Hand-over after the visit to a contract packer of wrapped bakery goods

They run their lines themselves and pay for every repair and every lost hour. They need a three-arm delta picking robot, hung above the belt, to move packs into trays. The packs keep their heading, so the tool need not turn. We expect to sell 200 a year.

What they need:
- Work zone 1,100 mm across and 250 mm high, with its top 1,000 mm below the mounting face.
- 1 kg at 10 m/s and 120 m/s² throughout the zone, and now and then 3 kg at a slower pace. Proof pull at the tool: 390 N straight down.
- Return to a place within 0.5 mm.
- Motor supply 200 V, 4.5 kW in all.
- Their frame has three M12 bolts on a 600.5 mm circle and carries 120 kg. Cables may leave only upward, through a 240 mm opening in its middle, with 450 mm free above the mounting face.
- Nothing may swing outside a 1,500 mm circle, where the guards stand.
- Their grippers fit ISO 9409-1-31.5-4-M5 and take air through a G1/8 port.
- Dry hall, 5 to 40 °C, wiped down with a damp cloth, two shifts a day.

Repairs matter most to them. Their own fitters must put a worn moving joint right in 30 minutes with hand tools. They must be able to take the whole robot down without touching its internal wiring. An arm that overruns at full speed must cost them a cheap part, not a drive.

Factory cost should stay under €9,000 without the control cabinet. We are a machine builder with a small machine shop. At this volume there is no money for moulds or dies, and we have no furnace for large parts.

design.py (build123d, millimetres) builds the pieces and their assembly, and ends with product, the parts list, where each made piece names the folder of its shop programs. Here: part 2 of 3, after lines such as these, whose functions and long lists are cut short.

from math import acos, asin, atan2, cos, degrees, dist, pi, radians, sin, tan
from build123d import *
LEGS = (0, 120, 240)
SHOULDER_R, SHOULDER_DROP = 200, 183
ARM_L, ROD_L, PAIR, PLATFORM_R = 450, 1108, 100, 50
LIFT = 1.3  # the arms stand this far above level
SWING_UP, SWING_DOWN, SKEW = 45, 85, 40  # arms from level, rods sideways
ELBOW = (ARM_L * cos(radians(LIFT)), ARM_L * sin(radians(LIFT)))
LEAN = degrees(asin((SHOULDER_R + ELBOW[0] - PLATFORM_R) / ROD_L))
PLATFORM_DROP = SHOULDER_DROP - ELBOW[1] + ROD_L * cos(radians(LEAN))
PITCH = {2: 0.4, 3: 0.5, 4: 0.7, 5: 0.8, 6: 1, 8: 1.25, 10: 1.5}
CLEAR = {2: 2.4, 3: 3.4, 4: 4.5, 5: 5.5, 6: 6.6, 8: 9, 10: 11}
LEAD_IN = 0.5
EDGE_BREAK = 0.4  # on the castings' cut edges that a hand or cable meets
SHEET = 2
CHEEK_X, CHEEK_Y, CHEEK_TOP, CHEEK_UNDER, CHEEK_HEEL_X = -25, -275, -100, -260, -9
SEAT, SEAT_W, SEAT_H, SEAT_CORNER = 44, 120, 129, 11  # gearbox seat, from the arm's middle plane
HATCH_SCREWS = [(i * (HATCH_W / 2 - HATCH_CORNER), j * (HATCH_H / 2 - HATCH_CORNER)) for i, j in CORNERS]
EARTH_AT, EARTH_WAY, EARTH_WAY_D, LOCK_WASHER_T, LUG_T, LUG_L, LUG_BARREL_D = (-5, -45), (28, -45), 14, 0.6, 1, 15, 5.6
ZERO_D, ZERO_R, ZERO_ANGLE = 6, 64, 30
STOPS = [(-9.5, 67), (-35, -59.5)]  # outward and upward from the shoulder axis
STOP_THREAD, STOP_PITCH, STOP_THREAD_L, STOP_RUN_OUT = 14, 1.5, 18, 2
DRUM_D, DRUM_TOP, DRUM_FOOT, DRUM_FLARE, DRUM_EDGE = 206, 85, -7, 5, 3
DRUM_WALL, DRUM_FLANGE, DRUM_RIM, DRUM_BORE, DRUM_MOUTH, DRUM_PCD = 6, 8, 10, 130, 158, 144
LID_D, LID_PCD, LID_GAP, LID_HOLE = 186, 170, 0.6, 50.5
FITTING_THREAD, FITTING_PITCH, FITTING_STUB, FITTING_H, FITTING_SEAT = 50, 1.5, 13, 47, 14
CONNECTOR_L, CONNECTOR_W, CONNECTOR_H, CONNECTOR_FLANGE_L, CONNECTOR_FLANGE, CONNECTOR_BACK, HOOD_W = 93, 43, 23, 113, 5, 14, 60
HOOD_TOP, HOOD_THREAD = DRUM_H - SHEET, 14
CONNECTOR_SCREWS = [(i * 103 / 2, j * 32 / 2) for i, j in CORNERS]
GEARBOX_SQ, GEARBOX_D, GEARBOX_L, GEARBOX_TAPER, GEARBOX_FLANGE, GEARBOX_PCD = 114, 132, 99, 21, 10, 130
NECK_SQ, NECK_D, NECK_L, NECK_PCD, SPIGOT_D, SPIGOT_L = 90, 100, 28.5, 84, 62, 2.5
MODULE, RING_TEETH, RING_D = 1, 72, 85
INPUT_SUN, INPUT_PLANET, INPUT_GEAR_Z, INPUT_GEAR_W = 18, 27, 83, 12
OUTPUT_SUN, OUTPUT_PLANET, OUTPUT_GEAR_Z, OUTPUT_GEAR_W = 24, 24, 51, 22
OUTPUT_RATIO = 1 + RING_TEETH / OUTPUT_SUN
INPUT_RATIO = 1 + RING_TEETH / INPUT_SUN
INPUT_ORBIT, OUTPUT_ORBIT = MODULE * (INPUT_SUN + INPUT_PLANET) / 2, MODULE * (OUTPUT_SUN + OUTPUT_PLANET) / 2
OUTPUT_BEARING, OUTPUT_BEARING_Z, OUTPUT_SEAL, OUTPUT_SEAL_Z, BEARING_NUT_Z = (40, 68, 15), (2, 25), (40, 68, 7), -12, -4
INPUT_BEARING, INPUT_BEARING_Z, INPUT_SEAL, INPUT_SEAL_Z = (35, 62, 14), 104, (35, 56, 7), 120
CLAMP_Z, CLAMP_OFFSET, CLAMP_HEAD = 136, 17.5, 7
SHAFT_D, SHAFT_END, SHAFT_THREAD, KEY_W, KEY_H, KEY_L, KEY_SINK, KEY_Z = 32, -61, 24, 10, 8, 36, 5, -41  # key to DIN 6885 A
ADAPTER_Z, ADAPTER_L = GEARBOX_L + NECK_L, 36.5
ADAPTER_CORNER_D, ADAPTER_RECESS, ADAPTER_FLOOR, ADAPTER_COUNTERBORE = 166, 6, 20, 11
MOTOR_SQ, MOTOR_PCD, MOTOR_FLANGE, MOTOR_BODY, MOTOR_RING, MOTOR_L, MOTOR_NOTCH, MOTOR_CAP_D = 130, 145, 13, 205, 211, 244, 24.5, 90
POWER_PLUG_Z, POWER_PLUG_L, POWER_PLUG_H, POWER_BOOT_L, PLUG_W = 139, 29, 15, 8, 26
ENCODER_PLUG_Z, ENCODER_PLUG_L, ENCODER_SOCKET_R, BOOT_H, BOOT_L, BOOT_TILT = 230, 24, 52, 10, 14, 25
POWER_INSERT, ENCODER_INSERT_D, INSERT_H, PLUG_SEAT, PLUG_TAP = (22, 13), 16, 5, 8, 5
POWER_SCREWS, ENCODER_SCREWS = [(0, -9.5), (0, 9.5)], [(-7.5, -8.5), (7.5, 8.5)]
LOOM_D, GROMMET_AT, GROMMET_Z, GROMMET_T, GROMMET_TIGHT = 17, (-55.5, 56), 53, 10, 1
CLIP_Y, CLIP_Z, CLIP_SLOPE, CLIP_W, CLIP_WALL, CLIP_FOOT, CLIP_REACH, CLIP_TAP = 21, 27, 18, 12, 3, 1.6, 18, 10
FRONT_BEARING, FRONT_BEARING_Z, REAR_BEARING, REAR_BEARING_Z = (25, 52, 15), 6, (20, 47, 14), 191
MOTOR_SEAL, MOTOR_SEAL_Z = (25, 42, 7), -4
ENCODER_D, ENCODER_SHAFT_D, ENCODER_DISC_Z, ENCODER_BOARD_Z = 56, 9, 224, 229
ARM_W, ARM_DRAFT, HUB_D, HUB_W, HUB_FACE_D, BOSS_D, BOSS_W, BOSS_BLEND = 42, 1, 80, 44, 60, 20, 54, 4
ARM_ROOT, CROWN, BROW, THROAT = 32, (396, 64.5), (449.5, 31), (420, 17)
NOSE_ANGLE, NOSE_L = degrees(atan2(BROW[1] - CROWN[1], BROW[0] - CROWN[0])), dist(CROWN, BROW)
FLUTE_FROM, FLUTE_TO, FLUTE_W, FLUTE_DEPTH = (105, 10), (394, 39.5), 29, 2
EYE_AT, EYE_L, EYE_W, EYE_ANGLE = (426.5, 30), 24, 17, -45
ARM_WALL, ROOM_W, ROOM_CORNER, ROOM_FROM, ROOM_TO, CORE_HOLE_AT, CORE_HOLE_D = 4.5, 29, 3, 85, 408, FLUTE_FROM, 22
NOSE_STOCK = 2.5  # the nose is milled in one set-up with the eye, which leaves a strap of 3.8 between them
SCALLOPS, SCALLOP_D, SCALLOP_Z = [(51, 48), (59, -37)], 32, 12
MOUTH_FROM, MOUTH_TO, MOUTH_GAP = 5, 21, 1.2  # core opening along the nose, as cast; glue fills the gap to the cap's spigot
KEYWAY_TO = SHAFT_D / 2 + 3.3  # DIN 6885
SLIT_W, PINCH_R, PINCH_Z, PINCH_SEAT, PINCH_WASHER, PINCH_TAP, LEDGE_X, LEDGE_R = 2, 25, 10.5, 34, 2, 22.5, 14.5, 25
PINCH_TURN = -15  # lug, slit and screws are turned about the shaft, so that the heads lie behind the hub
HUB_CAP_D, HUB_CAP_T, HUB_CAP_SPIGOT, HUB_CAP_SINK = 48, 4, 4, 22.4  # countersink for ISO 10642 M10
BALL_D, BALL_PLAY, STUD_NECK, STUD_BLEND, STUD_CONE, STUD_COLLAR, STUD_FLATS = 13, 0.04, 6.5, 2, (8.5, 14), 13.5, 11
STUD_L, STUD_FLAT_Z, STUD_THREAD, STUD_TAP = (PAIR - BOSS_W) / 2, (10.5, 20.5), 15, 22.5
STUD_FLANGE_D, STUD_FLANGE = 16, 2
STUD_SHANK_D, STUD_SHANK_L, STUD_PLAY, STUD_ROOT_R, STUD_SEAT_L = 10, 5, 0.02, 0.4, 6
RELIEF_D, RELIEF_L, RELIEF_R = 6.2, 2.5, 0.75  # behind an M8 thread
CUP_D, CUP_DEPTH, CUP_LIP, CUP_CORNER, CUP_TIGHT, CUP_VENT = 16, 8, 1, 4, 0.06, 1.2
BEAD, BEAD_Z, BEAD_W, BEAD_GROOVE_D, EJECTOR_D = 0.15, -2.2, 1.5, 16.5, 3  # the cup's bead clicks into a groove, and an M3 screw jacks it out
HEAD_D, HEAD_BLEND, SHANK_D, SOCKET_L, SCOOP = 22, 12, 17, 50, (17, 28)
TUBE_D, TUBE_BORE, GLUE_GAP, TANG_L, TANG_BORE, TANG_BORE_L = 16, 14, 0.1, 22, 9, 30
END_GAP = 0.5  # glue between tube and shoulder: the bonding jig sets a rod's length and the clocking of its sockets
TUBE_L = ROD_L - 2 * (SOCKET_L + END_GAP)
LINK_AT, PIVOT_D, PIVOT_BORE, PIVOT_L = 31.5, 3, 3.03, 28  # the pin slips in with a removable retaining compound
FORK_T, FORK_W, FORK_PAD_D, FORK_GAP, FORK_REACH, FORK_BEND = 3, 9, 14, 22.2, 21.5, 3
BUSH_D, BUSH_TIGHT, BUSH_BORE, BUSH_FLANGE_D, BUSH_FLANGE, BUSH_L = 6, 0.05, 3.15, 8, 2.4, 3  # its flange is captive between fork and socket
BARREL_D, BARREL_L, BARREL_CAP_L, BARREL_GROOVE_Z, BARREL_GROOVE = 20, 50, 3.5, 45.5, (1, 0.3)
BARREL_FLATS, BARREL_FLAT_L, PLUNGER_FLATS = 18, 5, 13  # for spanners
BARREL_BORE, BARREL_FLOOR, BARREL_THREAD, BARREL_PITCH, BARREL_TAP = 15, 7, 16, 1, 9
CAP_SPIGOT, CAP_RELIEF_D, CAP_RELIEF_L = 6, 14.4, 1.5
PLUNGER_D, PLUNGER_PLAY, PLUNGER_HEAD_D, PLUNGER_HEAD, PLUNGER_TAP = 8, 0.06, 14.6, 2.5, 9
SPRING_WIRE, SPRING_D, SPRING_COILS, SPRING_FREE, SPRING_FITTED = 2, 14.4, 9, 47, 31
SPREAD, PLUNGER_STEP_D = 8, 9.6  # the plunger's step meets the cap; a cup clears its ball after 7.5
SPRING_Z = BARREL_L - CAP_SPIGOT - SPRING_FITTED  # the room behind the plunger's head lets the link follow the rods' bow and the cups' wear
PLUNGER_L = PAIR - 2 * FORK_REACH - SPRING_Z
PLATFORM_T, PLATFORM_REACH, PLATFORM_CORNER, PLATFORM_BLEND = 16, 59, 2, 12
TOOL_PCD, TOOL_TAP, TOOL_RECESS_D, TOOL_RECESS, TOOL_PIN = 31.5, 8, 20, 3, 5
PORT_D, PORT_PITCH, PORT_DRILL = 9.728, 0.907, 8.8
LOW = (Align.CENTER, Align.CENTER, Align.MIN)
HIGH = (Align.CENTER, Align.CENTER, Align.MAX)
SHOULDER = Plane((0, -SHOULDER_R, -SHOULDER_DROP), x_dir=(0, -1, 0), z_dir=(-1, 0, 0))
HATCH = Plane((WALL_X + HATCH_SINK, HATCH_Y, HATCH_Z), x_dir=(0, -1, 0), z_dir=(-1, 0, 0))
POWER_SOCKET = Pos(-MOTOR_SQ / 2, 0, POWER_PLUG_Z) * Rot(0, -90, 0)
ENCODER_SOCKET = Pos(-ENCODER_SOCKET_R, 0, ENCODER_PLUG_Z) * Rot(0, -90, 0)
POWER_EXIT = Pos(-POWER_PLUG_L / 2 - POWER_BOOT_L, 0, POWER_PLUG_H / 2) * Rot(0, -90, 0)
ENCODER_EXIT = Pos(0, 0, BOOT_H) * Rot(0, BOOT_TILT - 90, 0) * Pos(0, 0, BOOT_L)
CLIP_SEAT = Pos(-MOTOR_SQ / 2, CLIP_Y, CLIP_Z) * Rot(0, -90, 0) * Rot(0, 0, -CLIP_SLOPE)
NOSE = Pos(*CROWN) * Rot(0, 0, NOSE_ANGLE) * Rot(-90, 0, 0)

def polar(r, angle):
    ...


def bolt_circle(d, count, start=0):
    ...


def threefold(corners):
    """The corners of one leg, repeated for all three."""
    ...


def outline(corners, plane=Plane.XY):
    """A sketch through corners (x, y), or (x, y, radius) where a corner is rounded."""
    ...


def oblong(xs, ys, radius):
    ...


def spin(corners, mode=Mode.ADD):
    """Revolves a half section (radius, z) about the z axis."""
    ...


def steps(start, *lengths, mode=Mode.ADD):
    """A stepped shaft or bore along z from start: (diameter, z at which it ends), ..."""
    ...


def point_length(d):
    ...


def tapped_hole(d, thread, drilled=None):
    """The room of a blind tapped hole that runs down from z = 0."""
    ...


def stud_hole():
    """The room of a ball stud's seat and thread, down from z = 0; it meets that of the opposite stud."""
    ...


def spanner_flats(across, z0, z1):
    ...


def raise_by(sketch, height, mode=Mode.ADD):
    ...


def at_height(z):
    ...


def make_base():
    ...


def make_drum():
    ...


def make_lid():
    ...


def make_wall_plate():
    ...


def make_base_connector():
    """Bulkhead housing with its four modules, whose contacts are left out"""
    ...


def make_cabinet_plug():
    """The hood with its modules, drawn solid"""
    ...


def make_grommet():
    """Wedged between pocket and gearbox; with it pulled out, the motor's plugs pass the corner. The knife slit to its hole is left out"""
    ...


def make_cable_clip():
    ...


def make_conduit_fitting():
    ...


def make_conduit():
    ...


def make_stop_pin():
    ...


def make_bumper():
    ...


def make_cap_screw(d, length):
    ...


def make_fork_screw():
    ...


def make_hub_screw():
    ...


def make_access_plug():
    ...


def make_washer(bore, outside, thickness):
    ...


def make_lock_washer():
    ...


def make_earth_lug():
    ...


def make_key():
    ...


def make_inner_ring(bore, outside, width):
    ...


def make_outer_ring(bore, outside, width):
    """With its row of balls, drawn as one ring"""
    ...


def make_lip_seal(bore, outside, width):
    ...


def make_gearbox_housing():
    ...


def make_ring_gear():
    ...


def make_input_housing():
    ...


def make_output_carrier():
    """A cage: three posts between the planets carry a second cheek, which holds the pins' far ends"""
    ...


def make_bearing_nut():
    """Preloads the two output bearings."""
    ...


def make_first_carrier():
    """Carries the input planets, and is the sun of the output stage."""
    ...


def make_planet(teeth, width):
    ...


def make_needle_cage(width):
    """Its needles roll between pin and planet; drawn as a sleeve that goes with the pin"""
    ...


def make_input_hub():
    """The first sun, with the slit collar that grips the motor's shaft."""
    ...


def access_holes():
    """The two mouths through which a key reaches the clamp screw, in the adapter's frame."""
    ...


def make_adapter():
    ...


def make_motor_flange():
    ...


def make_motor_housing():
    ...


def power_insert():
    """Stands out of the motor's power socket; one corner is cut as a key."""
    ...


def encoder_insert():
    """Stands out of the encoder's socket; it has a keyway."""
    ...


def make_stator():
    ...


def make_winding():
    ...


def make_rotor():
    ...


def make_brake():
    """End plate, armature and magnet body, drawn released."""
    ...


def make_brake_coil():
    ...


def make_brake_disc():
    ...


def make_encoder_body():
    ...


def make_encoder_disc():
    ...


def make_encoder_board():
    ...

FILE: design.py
def make_encoder_cap():
    insert, hole = encoder_insert(), tapped_hole(2, PLUG_TAP)
    with BuildPart() as cap:
        spin([(0, MOTOR_RING), (MOTOR_CAP_D / 2, MOTOR_RING), (MOTOR_CAP_D / 2, MOTOR_L, 3), (0, MOTOR_L)])
        foot = [(-ENCODER_SOCKET_R, -PLUG_W / 2), (-36, -22), (-36, 22), (-ENCODER_SOCKET_R, PLUG_W / 2)]
        raise_by(outline(foot, at_height(ENCODER_PLUG_Z - ENCODER_PLUG_L / 2)), ENCODER_PLUG_L)
        steps(MOTOR_RING, (MOTOR_CAP_D - 6, MOTOR_L - 3), mode=Mode.SUBTRACT)
        with Locations(ENCODER_SOCKET):
            add(insert)
            with Locations(*ENCODER_SCREWS):
                add(hole, mode=Mode.SUBTRACT)
    return cap.part


def plug_holes(insert, screws, height):
    add(insert, mode=Mode.SUBTRACT)
    with Locations(at_height(height)), Locations(*screws):
        CounterBoreHole(CLEAR[2] / 2, 2.1, height - PLUG_SEAT)


def make_power_plug():
    with BuildPart() as plug:
        Box(POWER_PLUG_L, PLUG_W, POWER_PLUG_H, align=LOW)
        fillet(plug.edges().filter_by_position(Axis.Z, 1, POWER_PLUG_H), 3)
        with Locations(POWER_EXIT):
            Cylinder(7, POWER_BOOT_L + 3, align=HIGH)
        plug_holes(power_insert(), POWER_SCREWS, POWER_PLUG_H)
    return plug.part


def make_encoder_plug():
    height = MOTOR_SQ / 2 - ENCODER_SOCKET_R
    with BuildPart() as plug:
        Box(ENCODER_PLUG_L, PLUG_W, height, align=LOW)
        fillet(plug.edges().filter_by_position(Axis.Z, 1, MOTOR_SQ), 2)
        with Locations(ENCODER_EXIT):
            Cylinder(4, BOOT_L, align=HIGH)
        plug_holes(encoder_insert(), ENCODER_SCREWS, height)
    return plug.part


# ================================================================ upper arm
def on_nose(along, above=0):
    spot = (NOSE * Pos(along, 0, above)).position
    return spot.X, spot.Y


def with_nose_stock(start, corner):
    """Where the edge from start through a corner of the nose ends as cast."""
    edge, out = Vector(corner) - Vector(start), NOSE.z_axis.direction
    spot = Vector(corner) + edge * (NOSE_STOCK / edge.dot(out))
    return spot.X, spot.Y


def arm_outline():
    r, chin, back = HUB_D / 2, (ELBOW[0] + 8, ELBOW[1] + 5), (0, ARM_ROOT)
    with BuildSketch() as sketch:
        add(outline([(0, -ARM_ROOT), (*THROAT, 20), (ELBOW[0] - 8, ELBOW[1] - 7), chin, with_nose_stock(chin, BROW), with_nose_stock(back, CROWN), back]))
        Circle(r)
        fillet([v for v in sketch.vertices() if v.X < HUB_D and abs(v.Y) > ARM_ROOT / 2], 20)
        add(outline([(0, r), (-r, r, 24), (-r, -r, 5), (0, -r)]), rotation=PINCH_TURN)  # lug for the pinch screws
    return sketch.sketch


def arm_room():
    """The arm's hollow, which opens under the nose cap and toward the cheek"""
    def top(x):
        return ARM_ROOT + (CROWN[1] - ARM_ROOT) * x / CROWN[0] - ARM_WALL

    def under(x):
        return -ARM_ROOT + (THROAT[1] + ARM_ROOT) * x / THROAT[0] + ARM_WALL

    with BuildPart() as room:
        corners = [(ROOM_FROM, under(ROOM_FROM), 8), (ROOM_TO, under(ROOM_TO), 6), (*on_nose(MOUTH_TO, -11), 4), on_nose(MOUTH_TO, NOSE_STOCK + 1),
                   on_nose(MOUTH_FROM, NOSE_STOCK + 1), (*on_nose(MOUTH_FROM, -2.5), 2), (ROOM_FROM, top(ROOM_FROM), 8)]
        extrude(outline(corners), amount=ROOM_W / 2, both=True)
        fillet(room.edges().sort_by(SortBy.LENGTH)[-4:], ROOM_CORNER)
        with Locations(CORE_HOLE_AT):
            Cylinder(CORE_HOLE_D / 2, HUB_W / 2, align=LOW)
    return room.part


def arm_casting(stock=0):
    """The arm's outside, with that much stock on the faces that are milled."""
    side, top, boss = ARM_W / 2, ARM_W / 2 + BOSS_BLEND, BOSS_D / 2 - 0.6
    with BuildPart() as beside_boss:
        spin([(0, top), (boss, top), (boss, side, BOSS_BLEND), (2 * ARM_L, side), (2 * ARM_L, top + 1), (0, top + 1)])
    with BuildPart() as casting:
        extrude(arm_outline(), amount=top - LEAD_IN, taper=ARM_DRAFT)
        with Locations(ELBOW):
            add(beside_boss.part, mode=Mode.SUBTRACT)
        with Locations(at_height(ARM_W / 2)):
            Cone(HUB_FACE_D / 2 + HUB_W - ARM_W, HUB_FACE_D / 2 - 2 * stock, (HUB_W - ARM_W) / 2 + stock, align=LOW)
        with Locations(ELBOW):
            Cone(BOSS_D / 2, BOSS_D / 2 - (BOSS_W / 2 + stock) * tan(radians(ARM_DRAFT)), BOSS_W / 2 + stock, align=LOW)
        with BuildSketch(at_height(ARM_W / 2)):
            SlotCenterPoint((Vector(FLUTE_FROM) + Vector(FLUTE_TO)) / 2, FLUTE_TO, FLUTE_W)
        extrude(amount=-FLUTE_DEPTH, taper=30, mode=Mode.SUBTRACT)
        mirror(about=Plane.XY)
    return casting.part


def eye_outline(grow=0):
    with BuildSketch() as sketch:
        with Locations(EYE_AT):
            SlotOverall(EYE_L + 2 * grow, EYE_W + 2 * grow, rotation=EYE_ANGLE)
    return sketch.sketch


def pinch_screws(height):
    """Frames on the hub's two screws, that far from the slit toward their heads, which face the floor."""
    return [Rot(0, 0, PINCH_TURN) * Pos(-PINCH_R, -height, z) * Rot(90, 0, 0) for z in (-PINCH_Z, PINCH_Z)]


def ledge_corners():
    """The washers' ledge, which runs out of the hub in a wide sweep"""
    return [(LEDGE_R - LEDGE_X, -PINCH_SEAT - LEDGE_R), (LEDGE_R - LEDGE_X, -PINCH_SEAT, LEDGE_R), (-HUB_D, -PINCH_SEAT)]


def make_upper_arm():
    casting, room = arm_casting(), arm_room()
    stud_seat, pinch_hole = stud_hole(), tapped_hole(10, PINCH_TAP)
    r, h = SHAFT_D / 2, HUB_W / 2
    with BuildPart() as arm:
        add(casting)
        add(room, mode=Mode.SUBTRACT)
        extrude(outline([on_nose(-10), on_nose(NOSE_L + 5), on_nose(NOSE_L + 5, 10), on_nose(-10, 10)]), amount=ARM_W, both=True, mode=Mode.SUBTRACT)
        chamfer(arm.edges(Select.NEW).sort_by(SortBy.LENGTH)[-2:], EDGE_BREAK)
        extrude(eye_outline(), amount=ARM_W, both=True, mode=Mode.SUBTRACT)
        chamfer(arm.edges(Select.NEW) + arm.edges().group_by(Axis.Z)[0] + arm.edges().group_by(Axis.Z)[-1], EDGE_BREAK)
        spin([(0, -h), (r + LEAD_IN, -h), (r, LEAD_IN - h), (r, h - LEAD_IN), (r + LEAD_IN, h), (0, h)], Mode.SUBTRACT)
        Box(KEYWAY_TO, KEY_W, HUB_W, align=(Align.MIN, Align.CENTER, Align.CENTER), mode=Mode.SUBTRACT)
        # The edges of slit, ledge, scallops and mastering hole are broken as well, and drawn square
        Box(HUB_D, SLIT_W, HUB_W, rotation=(0, 0, PINCH_TURN), align=(Align.MAX, Align.CENTER, Align.CENTER), mode=Mode.SUBTRACT)
        extrude(outline(ledge_corners(), Plane(Rot(0, 0, PINCH_TURN))), amount=HUB_W, both=True, mode=Mode.SUBTRACT)
        with Locations(*pinch_screws(PINCH_SEAT)):
            Hole(CLEAR[10] / 2, PINCH_SEAT)
        with Locations(*pinch_screws(-SLIT_W / 2)):
            add(pinch_hole, mode=Mode.SUBTRACT)
        with Locations(at_height(SCALLOP_Z)), Locations(*SCALLOPS):
            Cylinder(SCALLOP_D / 2, ARM_W, align=LOW, mode=Mode.SUBTRACT)
        with Locations(polar(ZERO_R, LIFT)):
            Hole(ZERO_D / 2)
        for flip in (0, 180):
            with Locations(Pos(*ELBOW) * Rot(flip, 0, 0) * Pos(0, 0, BOSS_W / 2)):
                add(stud_seat, mode=Mode.SUBTRACT)
    return arm.part


def make_nose_cap():
    """A faceted plug over the core opening."""
    half = ARM_W / 2
    with BuildPart() as cap:
        extrude(outline([(0, 0), (NOSE_L, 0), (NOSE_L - 1.5, 2.8), (18, 7.8), (9, 5.6, 12), (0, 0.4)], Plane.XZ), amount=half, both=True)
        for side in (-1, 1):
            a, b, c = Vector(0, side * half, 0.9), Vector(NOSE_L, side * half, 0.9), Vector(18, side * 8, 7.8)
            split(bisect_by=Plane(a, z_dir=(b - a).cross(c - a) * side), keep=Keep.TOP)
        spigot = oblong((MOUTH_FROM + MOUTH_GAP, MOUTH_TO - MOUTH_GAP), (MOUTH_GAP - ROOM_W / 2, ROOM_W / 2 - MOUTH_GAP), ROOM_CORNER)
        raise_by(outline(spigot, at_height(-5.5)), 6)
        chamfer(cap.edges().group_by(Axis.Z)[0], 1)
    return cap.part


def hub_cap_section():
    r, spigot, hole = HUB_CAP_D / 2, SHAFT_D / 2 - 0.1, CLEAR[10] / 2
    return [(HUB_CAP_SINK / 2, HUB_CAP_T), (r - 1, HUB_CAP_T), (r, HUB_CAP_T - 1), (r, 0), (spigot, 0), (spigot, LEAD_IN - HUB_CAP_SPIGOT),
            (spigot - LEAD_IN, -HUB_CAP_SPIGOT), (hole, -HUB_CAP_SPIGOT), (hole, HUB_CAP_T - HUB_CAP_SINK / 2 + hole)]


def make_hub_cap():
    with BuildPart() as cap:
        spin(hub_cap_section())
    return cap.part


# ================================================================ ball joints, rods, spring links, platform
def ball_on_neck(ball_r, neck_r, blend):
    """Half section of a ball at the origin that blends into a neck toward +z."""
    past = acos((neck_r + blend) / (ball_r + blend))
    half = tan(past / 2)
    return [(0, -ball_r), (ball_r, -ball_r, ball_r), (ball_r, ball_r * half, ball_r), (neck_r, (ball_r + blend) * sin(past) - blend * half, blend)]


def ball_stud_section():
    face, step, shank = STUD_L - STUD_FLANGE, STUD_L + STUD_SHANK_L, (STUD_SHANK_D - STUD_PLAY) / 2
    start, end = step + RELIEF_L, step + STUD_THREAD
    return ball_on_neck(BALL_D / 2, STUD_NECK / 2, STUD_BLEND) + [
        (STUD_NECK / 2, STUD_CONE[0], STUD_BLEND), (STUD_COLLAR / 2, STUD_CONE[1]), (STUD_COLLAR / 2, face, STUD_ROOT_R), (STUD_FLANGE_D / 2, face),
        (STUD_FLANGE_D / 2, STUD_L), (shank, STUD_L, STUD_ROOT_R), (shank, step - LEAD_IN), (shank - LEAD_IN, step),
        (RELIEF_D / 2, step, RELIEF_R), (RELIEF_D / 2, start, RELIEF_R), (4, start), (4, end - 1), (3, end), (0, end)]


def make_ball_stud():
    with BuildPart() as stud:
        spin(ball_stud_section())
        spanner_flats(STUD_FLATS, *STUD_FLAT_Z)
    return stud.part


def cup_section():
    """Pressing in closes the seat by the fit's interference, so it is cut that much larger."""
    r, seat = (CUP_D + CUP_TIGHT) / 2, (BALL_D + BALL_PLAY + CUP_TIGHT) / 2
    bead = [(r, BEAD_Z + 0.1), (r + BEAD, BEAD_Z + 0.7), (r + BEAD, BEAD_Z + BEAD_W - 0.4), (r, BEAD_Z + BEAD_W - 0.1)]
    return [(0, -CUP_DEPTH), (r, -CUP_DEPTH, CUP_CORNER + 0.2), *bead, (r, CUP_LIP), (seat + 0.3, CUP_LIP), (seat, CUP_LIP - 0.3),
            (seat, -seat, seat), (0, -seat)]


def make_cup():
    with BuildPart() as cup:
        spin(cup_section())
        Hole(CUP_VENT / 2)
    return cup.part


def socket_section():
    tang, end = TUBE_BORE / 2 - GLUE_GAP, SOCKET_L + TANG_L
    return ball_on_neck(HEAD_D / 2, SHANK_D / 2, HEAD_BLEND) + [
        (SHANK_D / 2, SOCKET_L), (tang, SOCKET_L), (tang, end - LEAD_IN), (tang - LEAD_IN, end), (TANG_BORE / 2, end),
        (TANG_BORE / 2, end - TANG_BORE_L), (0, end - TANG_BORE_L - point_length(TANG_BORE))]


def scoop_corners():
    """The side that faces the stud is cut back, so that the rod can swing."""
    far = HEAD_D / 2 + 1
    return [(CUP_LIP, -far), (CUP_LIP, SCOOP[0], 8), (far, SCOOP[1]), (far, -far)]


def make_socket():
    with BuildPart() as seat:
        spin([(0, -CUP_DEPTH), (CUP_D / 2, -CUP_DEPTH, CUP_CORNER), (CUP_D / 2, CUP_LIP - 0.3), (CUP_D / 2 + 0.3, CUP_LIP), (0, CUP_LIP)])
        steps(BEAD_Z, (BEAD_GROOVE_D, BEAD_Z + BEAD_W))
        Cylinder(EJECTOR_D / 2, HEAD_D, align=HIGH)
    with BuildPart() as socket:
        spin(socket_section())
        extrude(outline(scoop_corners(), Plane.XZ), amount=HEAD_D, both=True, mode=Mode.SUBTRACT)
        add(seat.part, rotation=(0, 90, 0), mode=Mode.SUBTRACT)
        with Locations(Pos(0, 0, LINK_AT) * Rot(90, 0, 0)):
            Hole(PIVOT_BORE / 2)
    return socket.part


def make_rod_tube():
    with BuildPart() as tube:
        Cylinder(TUBE_D / 2, TUBE_L, align=LOW)
        Hole(TUBE_BORE / 2)
    return tube.part


def make_pivot_pin():
    with BuildPart() as pin:
        Cylinder(PIVOT_D / 2, PIVOT_L, align=LOW)
        chamfer(pin.edges().filter_by(GeomType.CIRCLE), 0.3)
    return pin.part


def bush_section():
    r, bore = (BUSH_D + BUSH_TIGHT) / 2, BUSH_BORE / 2
    return [(bore, BUSH_L), (r - 0.3, BUSH_L), (r, BUSH_L - 0.4), (r, 0), (BUSH_FLANGE_D / 2, 0), (BUSH_FLANGE_D / 2, -BUSH_FLANGE), (bore, -BUSH_FLANGE)]


def make_pivot_bush():
    with BuildPart() as bush:
        spin(bush_section())
    return bush.part


def make_fork():
    """A strip bent to a U: its back lies on z = 0, its eyes at the fork's reach."""
    inner, outer, tip = FORK_GAP / 2, FORK_GAP / 2 + FORK_T, FORK_REACH + FORK_W / 2
    with BuildPart() as fork:
        half = [(outer, 0, FORK_BEND + FORK_T), (outer, tip), (inner, tip), (inner, FORK_T, FORK_BEND)]
        extrude(outline(half + [(-c[0], *c[1:]) for c in reversed(half)], Plane.YZ), amount=FORK_W, both=True)
        side = [(-FORK_W / 2, -1), (FORK_W / 2, -1), (FORK_W / 2, tip, FORK_W / 2), (-FORK_W / 2, tip, FORK_W / 2)]
        extrude(outline(side, Plane.XZ), amount=FORK_GAP, both=True, mode=Mode.INTERSECT)
        Cylinder(FORK_PAD_D / 2, FORK_T, align=LOW)
        Hole(CLEAR[4] / 2)
        with Locations(Pos(0, 0, FORK_REACH) * Rot(90, 0, 0)):
            Hole(BUSH_D / 2)
    return fork.part


def barrel_section():
    r = BARREL_D / 2
    return [(2, 0), (r - 1, 0), (r, 1), (r, BARREL_L - 0.3), (r - 0.3, BARREL_L), (BARREL_THREAD / 2, BARREL_L),
            (BARREL_THREAD / 2, BARREL_L - BARREL_TAP), (BARREL_BORE / 2, BARREL_L - BARREL_TAP), (BARREL_BORE / 2, BARREL_FLOOR), (2, BARREL_FLOOR)]


def make_barrel():
    r, (width, depth) = BARREL_D / 2, BARREL_GROOVE
    with BuildPart() as barrel:
        spin(barrel_section())
        spin([(r - depth, BARREL_GROOVE_Z), (r, BARREL_GROOVE_Z), (r, BARREL_GROOVE_Z + width), (r - depth, BARREL_GROOVE_Z + width)], Mode.SUBTRACT)
        spanner_flats(BARREL_FLATS, 0, BARREL_FLAT_L)
    return barrel.part


def barrel_cap_section():
    r, thread, bore = BARREL_D / 2, BARREL_THREAD / 2, PLUNGER_D / 2
    return [(bore, BARREL_CAP_L), (r - 1, BARREL_CAP_L), (r, BARREL_CAP_L - 1), (r, 0), (CAP_RELIEF_D / 2, 0), (CAP_RELIEF_D / 2, -CAP_RELIEF_L),
            (thread, -CAP_RELIEF_L), (thread, 0.7 - CAP_SPIGOT), (thread - 0.7, -CAP_SPIGOT), (bore, -CAP_SPIGOT)]


def make_barrel_cap():
    with BuildPart() as cap:
        spin(barrel_cap_section())
        spanner_flats(BARREL_FLATS, 0, BARREL_CAP_L)
    return cap.part


def plunger_section():
    r, step, head, stop = (PLUNGER_D - PLUNGER_PLAY) / 2, PLUNGER_STEP_D / 2, PLUNGER_HEAD_D / 2, SPRING_FITTED - SPREAD
    return [(0, PLUNGER_L), (r - LEAD_IN, PLUNGER_L), (r, PLUNGER_L - LEAD_IN), (r, stop), (step, stop), (step, 0), (head, 0),
            (head, -PLUNGER_HEAD), (0, -PLUNGER_HEAD)]


def make_plunger():
    hole = tapped_hole(4, PLUNGER_TAP)
    with BuildPart() as plunger:
        spin(plunger_section())
        spanner_flats(PLUNGER_FLATS, -PLUNGER_HEAD, 0)
        with Locations((0, 0, PLUNGER_L)):
            add(hole, mode=Mode.SUBTRACT)
    return plunger.part


def make_spring():
    """A coil spring with closed and ground ends, drawn as the tube that it fills"""
    with BuildPart() as spring:
        Cylinder(SPRING_D / 2, SPRING_FITTED, align=LOW)
        Hole(SPRING_D / 2 - SPRING_WIRE)
    return spring.part


def platform_corners():
    half = BOSS_W / 2
    return threefold([(-half, -PLATFORM_REACH, PLATFORM_CORNER), (half, -PLATFORM_REACH, PLATFORM_CORNER), (half, -half * tan(radians(30)), PLATFORM_BLEND)])


def platform_stud_seats():
    return [Rot(0, 0, leg) * Pos(side * BOSS_W / 2, -PLATFORM_R, 0) * Rot(0, 90 * side, 0) for leg in LEGS for side in (-1, 1)]


def make_platform():
    stud_seat, tool_hole = stud_hole(), tapped_hole(5, TOOL_TAP)
    with BuildPart() as platform:
        extrude(outline(platform_corners()), amount=PLATFORM_T / 2, both=True)
        chamfer(platform.edges().group_by(Axis.Z)[0] + platform.edges().group_by(Axis.Z)[-1], LEAD_IN)
        with Locations(*platform_stud_seats()):
            add(stud_seat, mode=Mode.SUBTRACT)
        with Locations(Pos(0, 0, -PLATFORM_T / 2) * Rot(180, 0, 0)):
            Hole(TOOL_RECESS_D / 2, TOOL_RECESS)
            Cone(TOOL_RECESS_D / 2, TOOL_RECESS_D / 2 + LEAD_IN, LEAD_IN, align=HIGH, mode=Mode.SUBTRACT)
            Hole(PORT_D / 2)
            with Locations(*bolt_circle(TOOL_PCD, 4, 45)):
                add(tool_hole, mode=Mode.SUBTRACT)
            with Locations((0, TOOL_PCD / 2)):
                Hole(TOOL_PIN / 2)
    return platform.part


# ================================================================ assembly
if __name__ == "__main__":
    def copies(piece, frames, *places):
        return [frame * place * piece for frame in frames for place in places or [Pos()]]

    def up(z):
        return Pos(0, 0, z)

    def ring_of(d, count, z, start=0):
        return [Pos(x, y, z) for x, y in bolt_circle(d, count, start)]

    flip = Rot(180, 0, 0)
    top = up(PLATFORM_DROP + HEAD_D / 2)
    legs = [top * Rot(0, 0, leg) for leg in LEGS]

    lug = top * Pos(*EARTH_AT, DRUM_FOOT + LOCK_WASHER_T) * Rot(0, 0, -90)
    connector = top * up(DRUM_FOOT)
    hatches = [leg * HATCH.location for leg in legs]
    shoulders = [leg * SHOULDER.location for leg in legs]
    gearboxes = [shoulder * up(SEAT) for shoulder in shoulders]
    adapters = [gearbox * up(ADAPTER_Z) for gearbox in gearboxes]
    motors = [adapter * up(ADAPTER_L) for adapter in adapters]
    motor_sockets = {"Motor housing": (POWER_SOCKET, POWER_SCREWS), "Encoder cap": (ENCODER_SOCKET, ENCODER_SCREWS)}
    stops = [Pos(x, y, -CHEEK_X) * flip for x, y in STOPS]
    input_planets = [Rot(0, 0, a) * Pos(INPUT_ORBIT, 0, INPUT_GEAR_Z) for a in LEGS]
    output_planets = [Rot(0, 0, a) * Pos(OUTPUT_ORBIT, 0, OUTPUT_GEAR_Z) for a in LEGS]
    platform = top * up(-PLATFORM_DROP)
    # A pair's frame: midway between its elbow balls, x along them, z down the rods
    pairs = [leg * Pos(0, -SHOULDER_R - ELBOW[0], ELBOW[1] - SHOULDER_DROP) * Rot(180 + LEAN, 0, 0) for leg in legs]
    rods = [pair * Rot(0, 0, turn) * Pos(-PAIR / 2, 0, 0) for pair in pairs for turn in (0, 180)]
    sockets = [rod * end for rod in rods for end in (Pos(), up(ROD_L) * flip)]
    links = [pair * Pos(FORK_REACH - PAIR / 2, 0, z) * Rot(0, 90, 0) for pair in pairs for z in (LINK_AT, ROD_L - LINK_AT)]
    forks = [link * end for link in links for end in (flip, up(PAIR - 2 * FORK_REACH))]

    assembly = Compound(children=[
        top * make_base(),  # Base-1
        top * up(DRUM_FOOT) * make_drum(),  # Drum-1
        *copies(make_cap_screw(5, 20), [top], *ring_of(DRUM_PCD, 6, DRUM_FOOT + DRUM_FLANGE)),  # Drum screw
        connector * make_base_connector(),  # Base connector-1
        *copies(make_cap_screw(4, 16), [connector], *[Pos(x, y, CONNECTOR_FLANGE) for x, y in CONNECTOR_SCREWS]),  # Connector screw
        lug * up(-LOCK_WASHER_T) * make_lock_washer(),  # Lock washer-1
        lug * make_earth_lug(),  # Earth lug-1
        lug * up(LUG_T) * make_cap_screw(5, 12),  # Earth screw-1
        top * up(DRUM_TOP - SHEET) * make_lid(),  # Lid-1
        *copies(make_cap_screw(3, 8), [top], *ring_of(LID_PCD, 6, DRUM_TOP)),  # Lid screw
        top * up(DRUM_TOP) * make_conduit_fitting(),  # Conduit fitting-1
        connector * make_cabinet_plug(),  # Cabinet plug-1
        top * up(DRUM_TOP + FITTING_SEAT) * make_conduit(),  # Conduit-1
        *copies(make_wall_plate(), hatches),  # Wall plate
        *copies(make_cap_screw(3, 8), hatches, *[Pos(x, y, SHEET) for x, y in HATCH_SCREWS]),  # Plate screw
        *copies(make_stop_pin(), shoulders, *stops),  # Stop pin
        *copies(make_bumper(), shoulders, *stops),  # Bumper
        *copies(make_gearbox_housing(), gearboxes),  # Gearbox housing
        *copies(make_ring_gear(), gearboxes),  # Ring gear
        *copies(make_input_housing(), gearboxes),  # Input housing
        *copies(make_output_carrier(), gearboxes),  # Output carrier
        *copies(make_outer_ring(*OUTPUT_BEARING), gearboxes, *map(up, OUTPUT_BEARING_Z)),  # Output bearing outer
        *copies(make_inner_ring(*OUTPUT_BEARING), gearboxes, *map(up, OUTPUT_BEARING_Z)),  # Output bearing inner
        *copies(make_bearing_nut(), gearboxes),  # Bearing nut
        *copies(make_lip_seal(*OUTPUT_SEAL), gearboxes, up(OUTPUT_SEAL_Z)),  # Output seal
        *copies(make_planet(OUTPUT_PLANET, OUTPUT_GEAR_W), gearboxes, *output_planets),  # Output planet
        *copies(make_needle_cage(OUTPUT_GEAR_W), gearboxes, *output_planets),  # Output needles
        *copies(make_first_carrier(), gearboxes),  # First carrier
        *copies(make_planet(INPUT_PLANET, INPUT_GEAR_W), gearboxes, *input_planets),  # Input planet
        *copies(make_needle_cage(INPUT_GEAR_W), gearboxes, *input_planets),  # Input needles
        *copies(make_input_hub(), gearboxes),  # Input hub
        *copies(make_outer_ring(*INPUT_BEARING), gearboxes, up(INPUT_BEARING_Z)),  # Input bearing outer
        *copies(make_inner_ring(*INPUT_BEARING), gearboxes, up(INPUT_BEARING_Z)),  # Input bearing inner
        *copies(make_lip_seal(*INPUT_SEAL), gearboxes, up(INPUT_SEAL_Z + INPUT_SEAL[2]) * flip),  # Input seal
        *copies(make_cap_screw(6, 20), gearboxes, Pos(CLAMP_HEAD, -CLAMP_OFFSET, CLAMP_Z) * Rot(0, 90, 0)),  # Clamp screw
        *copies(make_cap_screw(8, 25), gearboxes, *ring_of(GEARBOX_PCD, 4, GEARBOX_FLANGE, 45)),  # Gearbox screw
        *copies(make_adapter(), adapters),  # Adapter
        *copies(make_cap_screw(6, 30), adapters, *ring_of(NECK_PCD, 4, ADAPTER_FLOOR, 45)),  # Adapter screw
        *copies(make_access_plug(), adapters, *[hole * up(-1) for hole in access_holes()]),  # Access plug
        *copies(make_grommet(), gearboxes, up(GROMMET_Z)),  # Grommet
        *copies(make_cable_clip(), adapters, CLIP_SEAT),  # Cable clip
        *copies(make_cap_screw(5, 10), adapters, CLIP_SEAT * up(CLIP_FOOT)),  # Clip screw
        *copies(make_motor_flange(), motors),  # Motor flange
        *copies(make_motor_housing(), motors),  # Motor housing
        *copies(make_stator(), motors),  # Stator
        *copies(make_winding(), motors),  # Winding
        *copies(make_rotor(), motors),  # Rotor
        *copies(make_outer_ring(*FRONT_BEARING), motors, up(FRONT_BEARING_Z)),  # Front bearing outer
        *copies(make_inner_ring(*FRONT_BEARING), motors, up(FRONT_BEARING_Z)),  # Front bearing inner
        *copies(make_outer_ring(*REAR_BEARING), motors, up(REAR_BEARING_Z)),  # Rear bearing outer
        *copies(make_inner_ring(*REAR_BEARING), motors, up(REAR_BEARING_Z)),  # Rear bearing inner
        *copies(make_lip_seal(*MOTOR_SEAL), motors, up(MOTOR_SEAL_Z)),  # Motor seal
        *copies(make_brake(), motors),  # Brake
        *copies(make_brake_coil(), motors),  # Brake coil
        *copies(make_brake_disc(), motors),  # Brake disc
        *copies(make_encoder_body(), motors),  # Encoder body
        *copies(make_encoder_disc(), motors),  # Encoder disc
        *copies(make_encoder_board(), motors, up(ENCODER_BOARD_Z)),  # Encoder board
        *copies(make_encoder_cap(), motors),  # Encoder cap
        *copies(make_cap_screw(8, 30), motors, *ring_of(MOTOR_PCD, 4, MOTOR_FLANGE + 1.6, 45)),  # Motor screw
        *copies(make_washer(8.4, 16, 1.6), motors, *ring_of(MOTOR_PCD, 4, MOTOR_FLANGE, 45)),  # Motor washer
        *copies(make_power_plug(), motors, POWER_SOCKET),  # Power plug
        *copies(make_encoder_plug(), motors, ENCODER_SOCKET),  # Encoder plug
        *copies(make_cap_screw(2, 12), motors, *[seat * Pos(x, y, PLUG_SEAT) for seat, screws in motor_sockets.values() for x, y in screws]),  # Plug screw
        *copies(make_key(), gearboxes, Pos(SHAFT_D / 2 - KEY_SINK, 0, KEY_Z)),  # Key
        *copies(make_upper_arm(), shoulders),  # Upper arm
        *copies(make_washer(10.5, 20, PINCH_WASHER), shoulders, *pinch_screws(PINCH_SEAT)),  # Pinch washer
        *copies(make_cap_screw(10, 55), shoulders, *pinch_screws(PINCH_SEAT + PINCH_WASHER)),  # Pinch screw
        *copies(make_nose_cap(), shoulders, NOSE),  # Nose cap
        *copies(make_hub_cap(), shoulders, flip * up(HUB_W / 2)),  # Hub cap
        *copies(make_hub_screw(), shoulders, flip * up(HUB_W / 2 + HUB_CAP_T)),  # Hub screw
        *copies(make_ball_stud(), shoulders, *[Pos(*ELBOW) * side * up(-PAIR / 2) for side in (flip, Pos())]),  # Ball stud
        *copies(make_ball_stud(), [platform], *[seat * up(STUD_L) * flip for seat in platform_stud_seats()]),  # Ball stud
        *copies(make_rod_tube(), rods, up(SOCKET_L + END_GAP)),  # Rod tube
        *copies(make_socket(), sockets),  # Socket
        *copies(make_cup(), sockets, Rot(0, 90, 0)),  # Cup
        *copies(make_pivot_pin(), sockets, Pos(0, PIVOT_L / 2, LINK_AT) * Rot(90, 0, 0)),  # Pivot pin
        *copies(make_barrel(), links),  # Barrel
        *copies(make_barrel_cap(), links, up(BARREL_L)),  # Barrel cap
        *copies(make_plunger(), links, up(SPRING_Z)),  # Plunger
        *copies(make_spring(), links, up(SPRING_Z)),  # Spring
        *copies(make_fork(), forks),  # Fork
        *copies(make_fork_screw(), forks, up(FORK_T)),  # Fork screw
        *copies(make_pivot_bush(), forks, *[up(FORK_REACH) * Rot(turn, 0, 0) * up(FORK_GAP / 2) for turn in (90, -90)]),  # Pivot bush
        platform * make_platform(),  # Platform-1
    ])

    # ============================================================ product
    def named(piece, index=0, each=1):
        """The copies of a piece that belong to one leg, rod or link, counted from 0."""
        return [f"{piece}-{index * each + i + 1}" for i in range(each)]

    def kit(index, counts):
        return [name for piece, each in counts.items() for name in named(piece, index, each)]

    def spot(frame, x=0, y=0, z=0):
        return [round(v, 4) for v in (frame * Pos(x, y, z)).position]

    def way(frame, x=0, y=0, z=1):
        return [round(v, 7) for v in (frame * Pos(x, y, z)).position - frame.position]

    def made(material, finish, **more):
        return {"material": material, "finish": finish, **more}

    def thread(male, d, frame, length, pitch=None):
        """A thread that runs from the frame's origin along its z."""
        return {"male": male, "d": d, "pitch": pitch or PITCH[d], "from": spot(frame), "to": spot(frame, z=length)}

    def put(names, frame, travel, x=0, y=0, z=1):
        return {"put": names, "from": way(frame, x, y, z), "travel": travel}

    def hinge(name, on, moves, frame, **more):
        return {"name": name, "type": "hinge", "on": on, "moves": moves, "at": spot(frame), "axis": way(frame, z=-1), **more}

    def reach(x, y, z):
        """The shoulder angles that move the tool by x, y, z from where it is drawn."""
        angles = {}
        for n, shoulder in enumerate(shoulders, 1):
            out, rise, side = (shoulder.inverse() * platform * Pos(x, y, z)).position
            out += PLATFORM_R
            span = dist((out, rise), (0, 0))
            bend = acos((span ** 2 + ARM_L ** 2 + side ** 2 - ROD_L ** 2) / (2 * span * ARM_L))
            angles[f"shoulder {n}"] = round(degrees(atan2(-rise, out) - bend) + LIFT, 1)
        return angles

    ORANGE, BLACK, BRIGHT = "#d2603a paint", "#222222 paint", "aluminium"
    GEARBOX = "planetary gearbox, 115 frame, 20:1, under 2 arcmin, 290 N m rated, 870 N m at an emergency stop"
    MOTOR = "AC servo motor, 130 frame, 200 V 1500 W 8 A, 3000 rpm, with 24 V brake and absolute encoder"
    CONNECTOR = "heavy-duty 16B, 400 V, three motor modules of 3 x 40 A + 4 x 10 A, a screened module of 20 pins, leading earth"
    STEEL, GEAR_STEEL, RACE_STEEL, DIE_CAST = "alloy steel 42CrMo4", "case-hardening steel 16MnCr5", "bearing steel 100Cr6", "aluminium A380"
    # Parts of the two bought units: copies in a unit, the body that carries them, material, finish, grams
    gearbox_parts = {
        "Gearbox housing": (1, "base", "aluminium 7075-T6", BLACK, 2000), "Ring gear": (1, "base", STEEL, "steel", 590),
        "Input housing": (1, "base", "aluminium 6061-T6", BRIGHT, 340),
        "Output carrier": (1, "arm", STEEL, "steel", 1320), "Bearing nut": (1, "arm", STEEL, "blackened steel", 38),
        "Output bearing outer": (2, "base", RACE_STEEL, "steel", 130), "Output bearing inner": (2, "arm", RACE_STEEL, "steel", 65),
        "Output seal": (1, "base", "rubber FKM", "black rubber", 22), "Input seal": (1, "base", "rubber FKM", "black rubber", 15),
        "Output planet": (3, "planet", GEAR_STEEL, "steel", 50), "Output needles": (3, "arm", RACE_STEEL, "steel", 10),
        "First carrier": (1, "carrier", GEAR_STEEL, "blackened steel", 275),
        "Input planet": (3, "planet", GEAR_STEEL, "steel", 38), "Input needles": (3, "carrier", RACE_STEEL, "steel", 6),
        "Input hub": (1, "rotor", GEAR_STEEL, "blackened steel", 375),
        "Input bearing outer": (1, "base", RACE_STEEL, "steel", 105), "Input bearing inner": (1, "rotor", RACE_STEEL, "steel", 50),
    }
    motor_parts = {
        "Motor flange": (1, "base", DIE_CAST, BRIGHT, 715), "Motor housing": (1, "base", "aluminium 6063-T6", BLACK, 2700),
        "Stator": (1, "base", "electrical steel M270-35A", "steel", 2200), "Winding": (1, "base", "copper", "copper", 820),
        "Rotor": (1, "rotor", "steel C45", "steel", 2050), "Motor seal": (1, "base", "rubber NBR", "black rubber", 9),
        "Front bearing outer": (1, "base", RACE_STEEL, "steel", 90), "Front bearing inner": (1, "rotor", RACE_STEEL, "steel", 40),
        "Rear bearing outer": (1, "base", RACE_STEEL, "steel", 76), "Rear bearing inner": (1, "rotor", RACE_STEEL, "steel", 30),
        "Brake": (1, "base", "mild steel S235", "zinc steel", 1200), "Brake coil": (1, "base", "copper", "copper", 280),
        "Brake disc": (1, "rotor", "steel C45", "blackened steel", 110),
        "Encoder body": (1, "base", DIE_CAST, BRIGHT, 75), "Encoder disc": (1, "rotor", "glass", "chrome", 18),
        "Encoder board": (1, "base", "FR4", "green plastic", 9), "Encoder cap": (1, "base", DIE_CAST, BLACK, 135),
    }
    pieces = {
        "Base": made("cast iron", ORANGE, threads=[thread(False, STOP_THREAD, Rot(0, 0, leg) * SHOULDER.location * stop, -SEAT - CHEEK_X, STOP_PITCH) for leg in LEGS for stop in stops]),
        "Drum": made("aluminium A356", ORANGE), "Lid": made("steel DC01", ORANGE), "Wall plate": made("steel DC01", ORANGE),
        "Grommet": made("rubber EPDM", "black rubber"),
        "Stop pin": made(STEEL, "blackened steel", threads=[thread(True, STOP_THREAD, Pos(), -STOP_THREAD_L, STOP_PITCH)]),
        "Bumper": made("TPU", "#e6d21e plastic"),
        "Adapter": made("aluminium 6061-T6", BRIGHT),
        "Upper arm": made("aluminium A356", ORANGE,  # heat treated to T6
                          threads=[thread(False, 8, Pos(*ELBOW) * side * up(BOSS_W / 2 - STUD_SEAT_L), STUD_SEAT_L - STUD_TAP) for side in (Pos(), flip)]),
        "Nose cap": made("PA12", "#3a3a3a plastic"), "Hub cap": made("steel C45", ORANGE),
        "Ball stud": made("stainless steel 420", "stainless steel", threads=[thread(True, 8, up(STUD_L + STUD_SHANK_L + RELIEF_L), STUD_THREAD - RELIEF_L)]),
        "Socket": made("aluminium 6061-T6", BRIGHT), "Cup": made("acetal (POM)", "light grey plastic"),
        "Pivot bush": made("acetal (POM)", "light grey plastic"), "Fork": made("aluminium 5052-H32", BRIGHT),
        "Barrel": made("aluminium 6061-T6", BRIGHT, threads=[thread(False, BARREL_THREAD, up(BARREL_L), -BARREL_TAP, BARREL_PITCH)]),
        "Barrel cap": made("aluminium 6061-T6", BRIGHT, threads=[thread(True, BARREL_THREAD, up(-CAP_RELIEF_L), CAP_RELIEF_L - CAP_SPIGOT, BARREL_PITCH)]),
        "Plunger": made("stainless steel 303", "stainless steel"), "Spring": made("spring steel", "blackened steel"),
        "Platform": made("aluminium 7075-T6", "black anodised aluminium"),
    }
    for name, piece in pieces.items():
        piece["folder"] = name.lower().replace(" ", "_")
    for unit, parts in ((GEARBOX, gearbox_parts), (MOTOR, motor_parts)):
        pieces |= {name: {"bought": unit, "material": material, "finish": finish, "grams": grams} for name, (_, _, material, finish, grams) in parts.items()}
    pieces["Input housing"]["threads"] = [thread(False, 6, place, -13) for place in ring_of(NECK_PCD, 4, ADAPTER_Z, 45)]
    pieces["Output carrier"]["threads"] = [thread(False, 10, up(SHAFT_END), SHAFT_THREAD)]
    pieces["Input hub"]["threads"] = [thread(False, 6, Pos(-1, -CLAMP_OFFSET, CLAMP_Z) * Rot(0, -90, 0), 16)]
    for name, (seat, screws) in motor_sockets.items():
        pieces[name]["threads"] = [thread(False, 2, seat * Pos(x, y), -PLUG_TAP) for x, y in screws]
    pieces |= {
        "Drum screw": {"bought": "ISO4762 M5x20"}, "Earth screw": {"bought": "ISO4762 M5x12", "finish": "zinc steel"}, "Plug screw": {"bought": "ISO4762 M2x12"},
        "Lock washer": {"bought": "serrated lock washer DIN 6798 A 5.3", "material": "spring steel", "finish": "zinc steel", "grams": 0.3},
        "Earth lug": {"bought": "crimp ring lug DIN 46234 5-6", "material": "copper", "finish": "copper", "grams": 1.6},
        "Lid screw": {"bought": "ISO4762 M3x8", "finish": ORANGE}, "Plate screw": {"bought": "ISO4762 M3x8", "finish": ORANGE},
        "Gearbox screw": {"bought": "ISO4762 M8x25", "finish": "blackened steel"}, "Adapter screw": {"bought": "ISO4762 M6x30"},
        "Motor screw": {"bought": "ISO4762 M8x30", "finish": "blackened steel"}, "Motor washer": {"bought": "ISO7089 M8", "finish": "blackened steel"},
        "Clamp screw": {"bought": "ISO4762 M6x20"}, "Hub screw": {"bought": "ISO10642 M10x30"},
        "Pinch screw": {"bought": "ISO4762 M10x55"}, "Pinch washer": {"bought": "ISO7089 M10", "finish": "blackened steel"},
        "Connector screw": {"bought": "ISO4762 M4x16"}, "Clip screw": {"bought": "ISO4762 M5x10", "finish": "stainless steel"},
        "Cable clip": {"bought": "rubber-lined P-clip DIN 3016-1, 17 x 12", "material": "steel DC01", "finish": "zinc steel", "grams": 9},
        "Access plug": {"bought": "ISO4026 M10x10", "finish": "stainless steel"},
        "Fork screw": {"bought": "ISO7380 M4x10", "finish": "stainless steel"}, "Pivot pin": {"bought": "ISO2338 3x28", "finish": "stainless steel"},
        "Key": {"bought": "parallel key DIN 6885 A 10x8x36", "material": "steel C45", "finish": "steel", "grams": 21},
        "Rod tube": {"bought": f"carbon fibre tube 16 x 14, lengthwise modulus 100 GPa or more, cut to {TUBE_L:g} +-0.5", "material": "carbon fibre", "finish": "#303030 plastic", "grams": 74},
        "Conduit": {"bought": "corrugated polyamide conduit 48 x 40", "material": "PA6", "finish": "black plastic", "grams": 75},
        "Conduit fitting": {"bought": "push-in conduit fitting M50x1.5", "material": "PA6", "finish": "black plastic", "grams": 85,
                            "threads": [thread(True, FITTING_THREAD, Pos(), -FITTING_STUB, FITTING_PITCH)]},
        "Base connector": {"bought": f"bulkhead socket, {CONNECTOR}", "material": DIE_CAST, "finish": "grey paint", "grams": 260},
        "Cabinet plug": {"bought": f"plug in a wide hood with M50 top entry, {CONNECTOR}", "material": DIE_CAST, "finish": "grey paint", "grams": 390,
                         "threads": [thread(False, FITTING_THREAD, up(HOOD_TOP), -HOOD_THREAD, FITTING_PITCH)]},
        "Power plug": {"bought": "angled screw-down servo plug, moulded on its cable, 4 + 2 pins, 250 V 25 A", "material": "PBT-GF30 V0", "finish": "black plastic", "grams": 22},
        "Encoder plug": {"bought": "angled screw-down encoder plug, moulded on its cable, 6 pins, screened", "material": "PBT-GF30 V0", "finish": "black plastic", "grams": 14},
    }

    def carried(k, body):
        return kit(k, {name: part[0] for name, part in (gearbox_parts | motor_parts).items() if part[1] == body})

    bodies = {"base": ["Base-1"], "platform": ["Platform-1", *named("Ball stud", 1, 6)]}
    joins = [["Conduit-1", "Conduit fitting-1", "snap"]]
    joins += [[f"Bumper-{n}", f"Stop pin-{n}", "snap"] for n in range(1, 7)]  # a worn bumper pulls off its barb
    joints, loops, couples, drives, springs = [], [], [], [], []
    order = [{"put": ["Base-1"]}]

    # ---- the three drives
    for k, (shoulder, gearbox) in enumerate(zip(shoulders, gearboxes)):
        n = k + 1
        axis, arm, carrier, rotor = f"shoulder {n}", f"arm {n}", f"first carrier {n}", f"rotor {n}"
        bodies[arm] = kit(k, {"Upper arm": 1, "Pinch screw": 2, "Pinch washer": 2, "Nose cap": 1, "Hub cap": 1, "Hub screw": 1, "Key": 1, "Ball stud": 2}) + carried(k, "arm")
        bodies[carrier], bodies[rotor] = carried(k, "carrier"), carried(k, "rotor") + [f"Clamp screw-{n}"]
        joints += [hinge(axis, "base", arm, gearbox * up(OUTPUT_BEARING_Z[1]), range=[LIFT - SWING_UP, LIFT + SWING_DOWN]),
                   hinge(carrier, "base", carrier, gearbox * up(INPUT_GEAR_Z)), hinge(rotor, "base", rotor, motors[k] * up(FRONT_BEARING_Z))]
        couples += [{"follows": carrier, "drive": axis, "ratio": OUTPUT_RATIO, "between": [f"First carrier-{n}", f"Output carrier-{n}"], "unit": True},
                    {"follows": rotor, "drive": carrier, "ratio": INPUT_RATIO, "between": [f"Input hub-{n}", f"First carrier-{n}"], "unit": True}]
        for piece, teeth, on, drive, places in (("Output planet", OUTPUT_PLANET, arm, axis, output_planets),
                                                ("Input planet", INPUT_PLANET, carrier, carrier, input_planets)):
            for copy, place in zip(named(piece, k, 3), places):
                planet = copy.lower().replace("-", " ")
                bodies[planet] = [copy]
                joints.append(hinge(planet, on, planet, gearbox * place))
                couples.append({"follows": planet, "drive": drive, "ratio": -RING_TEETH / teeth, "between": [copy, f"Ring gear-{n}"], "unit": True})
        # 4.8 N m rated and 14.3 peak at 3000 rpm, through 20:1 at 94 per cent. Holding 3 kg takes 25 N m;
        # the rated 1 kg reaches 10 m/s and 120 m/s2 in the middle of the workspace and 115 m/s2 at its rim, the greatest load of 3 kg 85 and 70 m/s2.
        drives.append({"joint": axis, "by": [f"Stator-{n}", f"Rotor-{n}"], "rated": 90, "peak": 268, "speed": 900, "brake": True})
        joins += [[f"Input hub-{n}", f"Rotor-{n}", "clamp"], [f"Upper arm-{n}", f"Output carrier-{n}", "clamp"], [f"Nose cap-{n}", f"Upper arm-{n}", "glue"]]
        # The clamp screw goes in loose, and is tightened through the adapter once the motor is on
        order += [
            put(kit(k, {name: part[0] for name, part in gearbox_parts.items()}), shoulder, 140), put(named("Gearbox screw", k, 4), shoulder, 160),
            put([f"Clamp screw-{n}"], shoulder, 50, 1, 0, 0), put([f"Adapter-{n}"], shoulder, 40), put(named("Adapter screw", k, 4), shoulder, 60),
            put(kit(k, {name: part[0] for name, part in motor_parts.items()}), shoulder, 70),
            put(named("Motor washer", k, 4), shoulder, 240), put(named("Motor screw", k, 4), shoulder, 270),
            put([f"Access plug-{2 * n - 1}"], shoulder, 20, 1, 0, 0), put([f"Access plug-{2 * n}"], shoulder, 20, -1, 0, 0),
            put([f"Power plug-{n}", f"Encoder plug-{n}"], shoulder, 30, -1, 0, 0), put(named("Plug screw", k, 4), shoulder, 30, -1, 0, 0),
        ]

    # ---- drum, cables and covers
    order += [
        put(["Drum-1"], top, 20), put(named("Drum screw", 0, 6), top, 120), put(["Base connector-1"], top, 120), put(named("Connector screw", 0, 4), top, 120),
        put(["Lock washer-1"], top, 110), put(["Earth lug-1"], top, 110), put(["Earth screw-1"], top, 110),
    ]
    for n, adapter in enumerate(adapters, 1):
        order += [put([f"Grommet-{n}"], adapter, 45), put([f"Cable clip-{n}"], adapter * CLIP_SEAT, 30), put([f"Clip screw-{n}"], adapter * CLIP_SEAT, 30)]
    order += [
        {"group": "lid", "steps": [{"put": ["Lid-1"]}, put(["Conduit fitting-1"], top, 20), put(["Cabinet plug-1"], top, 20, z=-1), put(["Conduit-1"], top, 40)]},
        put(["@lid"], top, 80), put(named("Lid screw", 0, 6), top, 20),
    ]
    for k, hatch in enumerate(hatches):
        order += [put(named("Wall plate", k), hatch, 20), put(named("Plate screw", k, 4), hatch, 20)]

    # ---- arms and platform
    for k, shoulder in enumerate(shoulders):
        n = k + 1
        order += [
            put([f"Key-{n}"], shoulder, 20, 1, 0, 0),
            {"group": f"arm {n}", "steps": [{"put": [f"Upper arm-{n}"]}, put([f"Nose cap-{n}"], shoulder * NOSE, 20),
                                            put([f"Ball stud-{2 * n - 1}"], shoulder, 20), put([f"Ball stud-{2 * n}"], shoulder, 20, z=-1)]},
            put([f"@arm {n}"], shoulder, 45, z=-1), *(put(named(piece, k, 2), shoulder * pinch_screws(0)[0], 80) for piece in ("Pinch washer", "Pinch screw")),
            put([f"Hub cap-{n}"], shoulder, 20, z=-1), put([f"Hub screw-{n}"], shoulder, 40, z=-1),
            put(named("Stop pin", k, 2), shoulder, 70, z=-1), put(named("Bumper", k, 2), shoulder, 60, z=-1),
        ]
    order.append({"group": "platform", "steps": [{"put": ["Platform-1"]}] + [
        put([stud], platform * seat, 16) for stud, seat in zip(named("Ball stud", 1, 6), platform_stud_seats())]})

    # ---- rods, in pairs, with a spring link at each end
    for i, rod in enumerate(rods):
        n, body = i // 2 + 1, f"rod {i + 1}"
        bodies[body] = kit(i, {"Rod tube": 1, "Socket": 2, "Cup": 2, "Pivot pin": 2})
        ball = {"type": "ball", "axis": way(rod, 1, 0, 0), "range": [-SKEW, SKEW]}
        joints.append({"name": f"elbow {i + 1}", "on": f"arm {n}", "moves": body, "at": spot(rod), **ball})
        if i == 0:
            joints.append({"name": "wrist", "on": body, "moves": "platform", "at": spot(rod, z=ROD_L), **ball})
        else:
            loops.append({"between": [body, "platform"], "type": "ball", "at": spot(rod, z=ROD_L), "axis": way(rod, 1, 0, 0)})
        bench = [{"put": named("Rod tube", i)}]
        for s in (2 * i, 2 * i + 1):
            socket, cup, pin = kit(s, {"Socket": 1, "Cup": 1, "Pivot pin": 1})
            joins += [[socket, f"Rod tube-{i + 1}", "glue"], [cup, socket, "press"], [pin, socket, "glue"]]
            bench += [put([socket], sockets[s], 30, z=-1), put([cup], sockets[s], 20, 1, 0, 0)]
        order.append({"group": body, "steps": bench})  # all six rods cure on the same jig, which holds their length within 0.05
    for j, link in enumerate(links):
        k, m = j // 2, j + 1
        barrel, plunger = f"barrel {m}", f"plunger {m}"
        ends = [kit(f, {"Fork": 1, "Fork screw": 1, "Pivot bush": 2}) for f in (2 * j, 2 * j + 1)]
        bodies[barrel], bodies[plunger] = kit(j, {"Barrel": 1, "Barrel cap": 1, "Spring": 1}) + ends[0], [f"Plunger-{m}"] + ends[1]
        joints += [hinge(f"pivot {m}", f"rod {2 * k + 1}", barrel, forks[2 * j] * up(FORK_REACH) * Rot(90, 0, 0), range=[-SKEW, SKEW]),
                   {"name": f"spread {m}", "type": "slide", "on": barrel, "moves": plunger, "at": spot(link, z=BARREL_L), "axis": way(link),
                    "range": [BARREL_FLOOR + PLUNGER_HEAD - SPRING_Z, SPREAD]}]
        loops += [{"between": [plunger, f"rod {2 * k + 2}"], "at": spot(forks[2 * j + 1], 0, eye, FORK_REACH), "axis": way(link, 0, 1, 0)}
                  for eye in (-FORK_GAP / 2, FORK_GAP / 2)]
        springs.append({"copy": f"Spring-{m}", "from": [barrel, spot(link, z=SPRING_Z + SPRING_FITTED)], "to": [plunger, spot(link, z=SPRING_Z)]})
        fit_fork = []
        for (fork, screw, *bushes), frame in zip(ends, forks[2 * j:]):
            joins += [[bush, fork, "press"] for bush in bushes]
            fit_fork.append([put([fork], frame, 10), put([screw], frame, 40)] + [
                {"put": [bush], "path": [way(frame, 0, 5 * side, 0), way(frame, z=20)]} for bush, side in zip(bushes, (1, -1))])
        # The plunger is held by its flats and gets its fork while a press holds the cap down; the barrel then starts on its thread free of the spring
        order.append({"group": f"link {m}", "steps": [{"put": [f"Plunger-{m}"]}, put([f"Spring-{m}"], link, 50), put([f"Barrel cap-{m}"], link, 20),
                                                     *fit_fork[1], put([f"Barrel-{m}"], link, 50, z=-1), *fit_fork[0]]})
    # A pair is pinned to its links on the bench and then spread over its balls with tongs; here it goes on piece by piece
    for k, pair in enumerate(pairs):
        order.append(put([f"@rod {2 * k + 1}"], pair, 12, -1, 0, 0))
        if k == 0:
            order.append(put(["@platform"], pair, 20, 1, 0, 0))
        order += [put([f"@link {2 * k + 1}"], pair, 16, 1, 0, 0), put([f"@link {2 * k + 2}"], pair, 16, 1, 0, 0),
                  put(named("Pivot pin", 2 * k, 2), pair, 30, 0, 1, 0), put([f"@rod {2 * k + 2}"], pair, 16, 1, 0, 0),
                  put(named("Pivot pin", 2 * k + 1, 2), pair, 30, 0, 1, 0)]

    # ---- wiring
    # Rails, all from the cabinet, through the base's connector. The cabinet's two-channel emergency stop brakes the arms under power
    # (stop category 1), and then takes away the amplifiers' torque and the brake supply:
    #   U V W   200 V, 8 A rated and 24 A peak, amplifier n to motor n, in power cable n; the amplifier trips on overload and short circuit
    #   BK      24 V 0.8 A, fused at 2 A, brake output of amplifier n to brake n, in power cable n
    #   5V      0.15 A, with the serial pair SD and the 3.6 V battery pair, amplifier n to encoder n, in encoder cable n
    #   PE      to each motor in its power cable, and to the casting by a lead of its own; the screens are earthed at the amplifiers
    # The connector's contacts: 1 to 7, 8 to 14 and 15 to 21 are the motor modules (U V W on 40 A; PE, the brake and the cable's screen on 10 A),
    # 22 to 41 the screened module, whose shell carries the encoder cables' screens, and 42 the leading earth
    first_contacts = {"power": (1, 8, 15), "encoder": (22, 28, 34)}
    power_cores = [("U", "red", 8), ("V", "white", 8), ("W", "black", 8), ("PE", "green-yellow", 0), ("BK+", "yellow 0.5 mm2", 0.8), ("BK-", "blue 0.5 mm2", 0.8)]
    encoder_cores = [("5V", "red", 0.15), ("0V", "black", 0.15), ("SD+", "blue", 0.02), ("SD-", "violet", 0.02), ("BAT+", "brown", 0.01), ("BAT-", "white", 0.01)]
    leads = {"power": ("4x1.5 + 2x0.5 screened servo cable", 12, power_cores), "encoder": ("6x0.25 screened twisted-pair cable", 6.1, encoder_cores)}

    def plug_end(on, drawn, by, mouth, **more):
        return {"on": on, "drawn": drawn, "by": by, "at": spot(mouth), "out": way(mouth), **more}

    def hold(frame, **more):
        return {"at": spot(frame), "along": way(frame), **more}
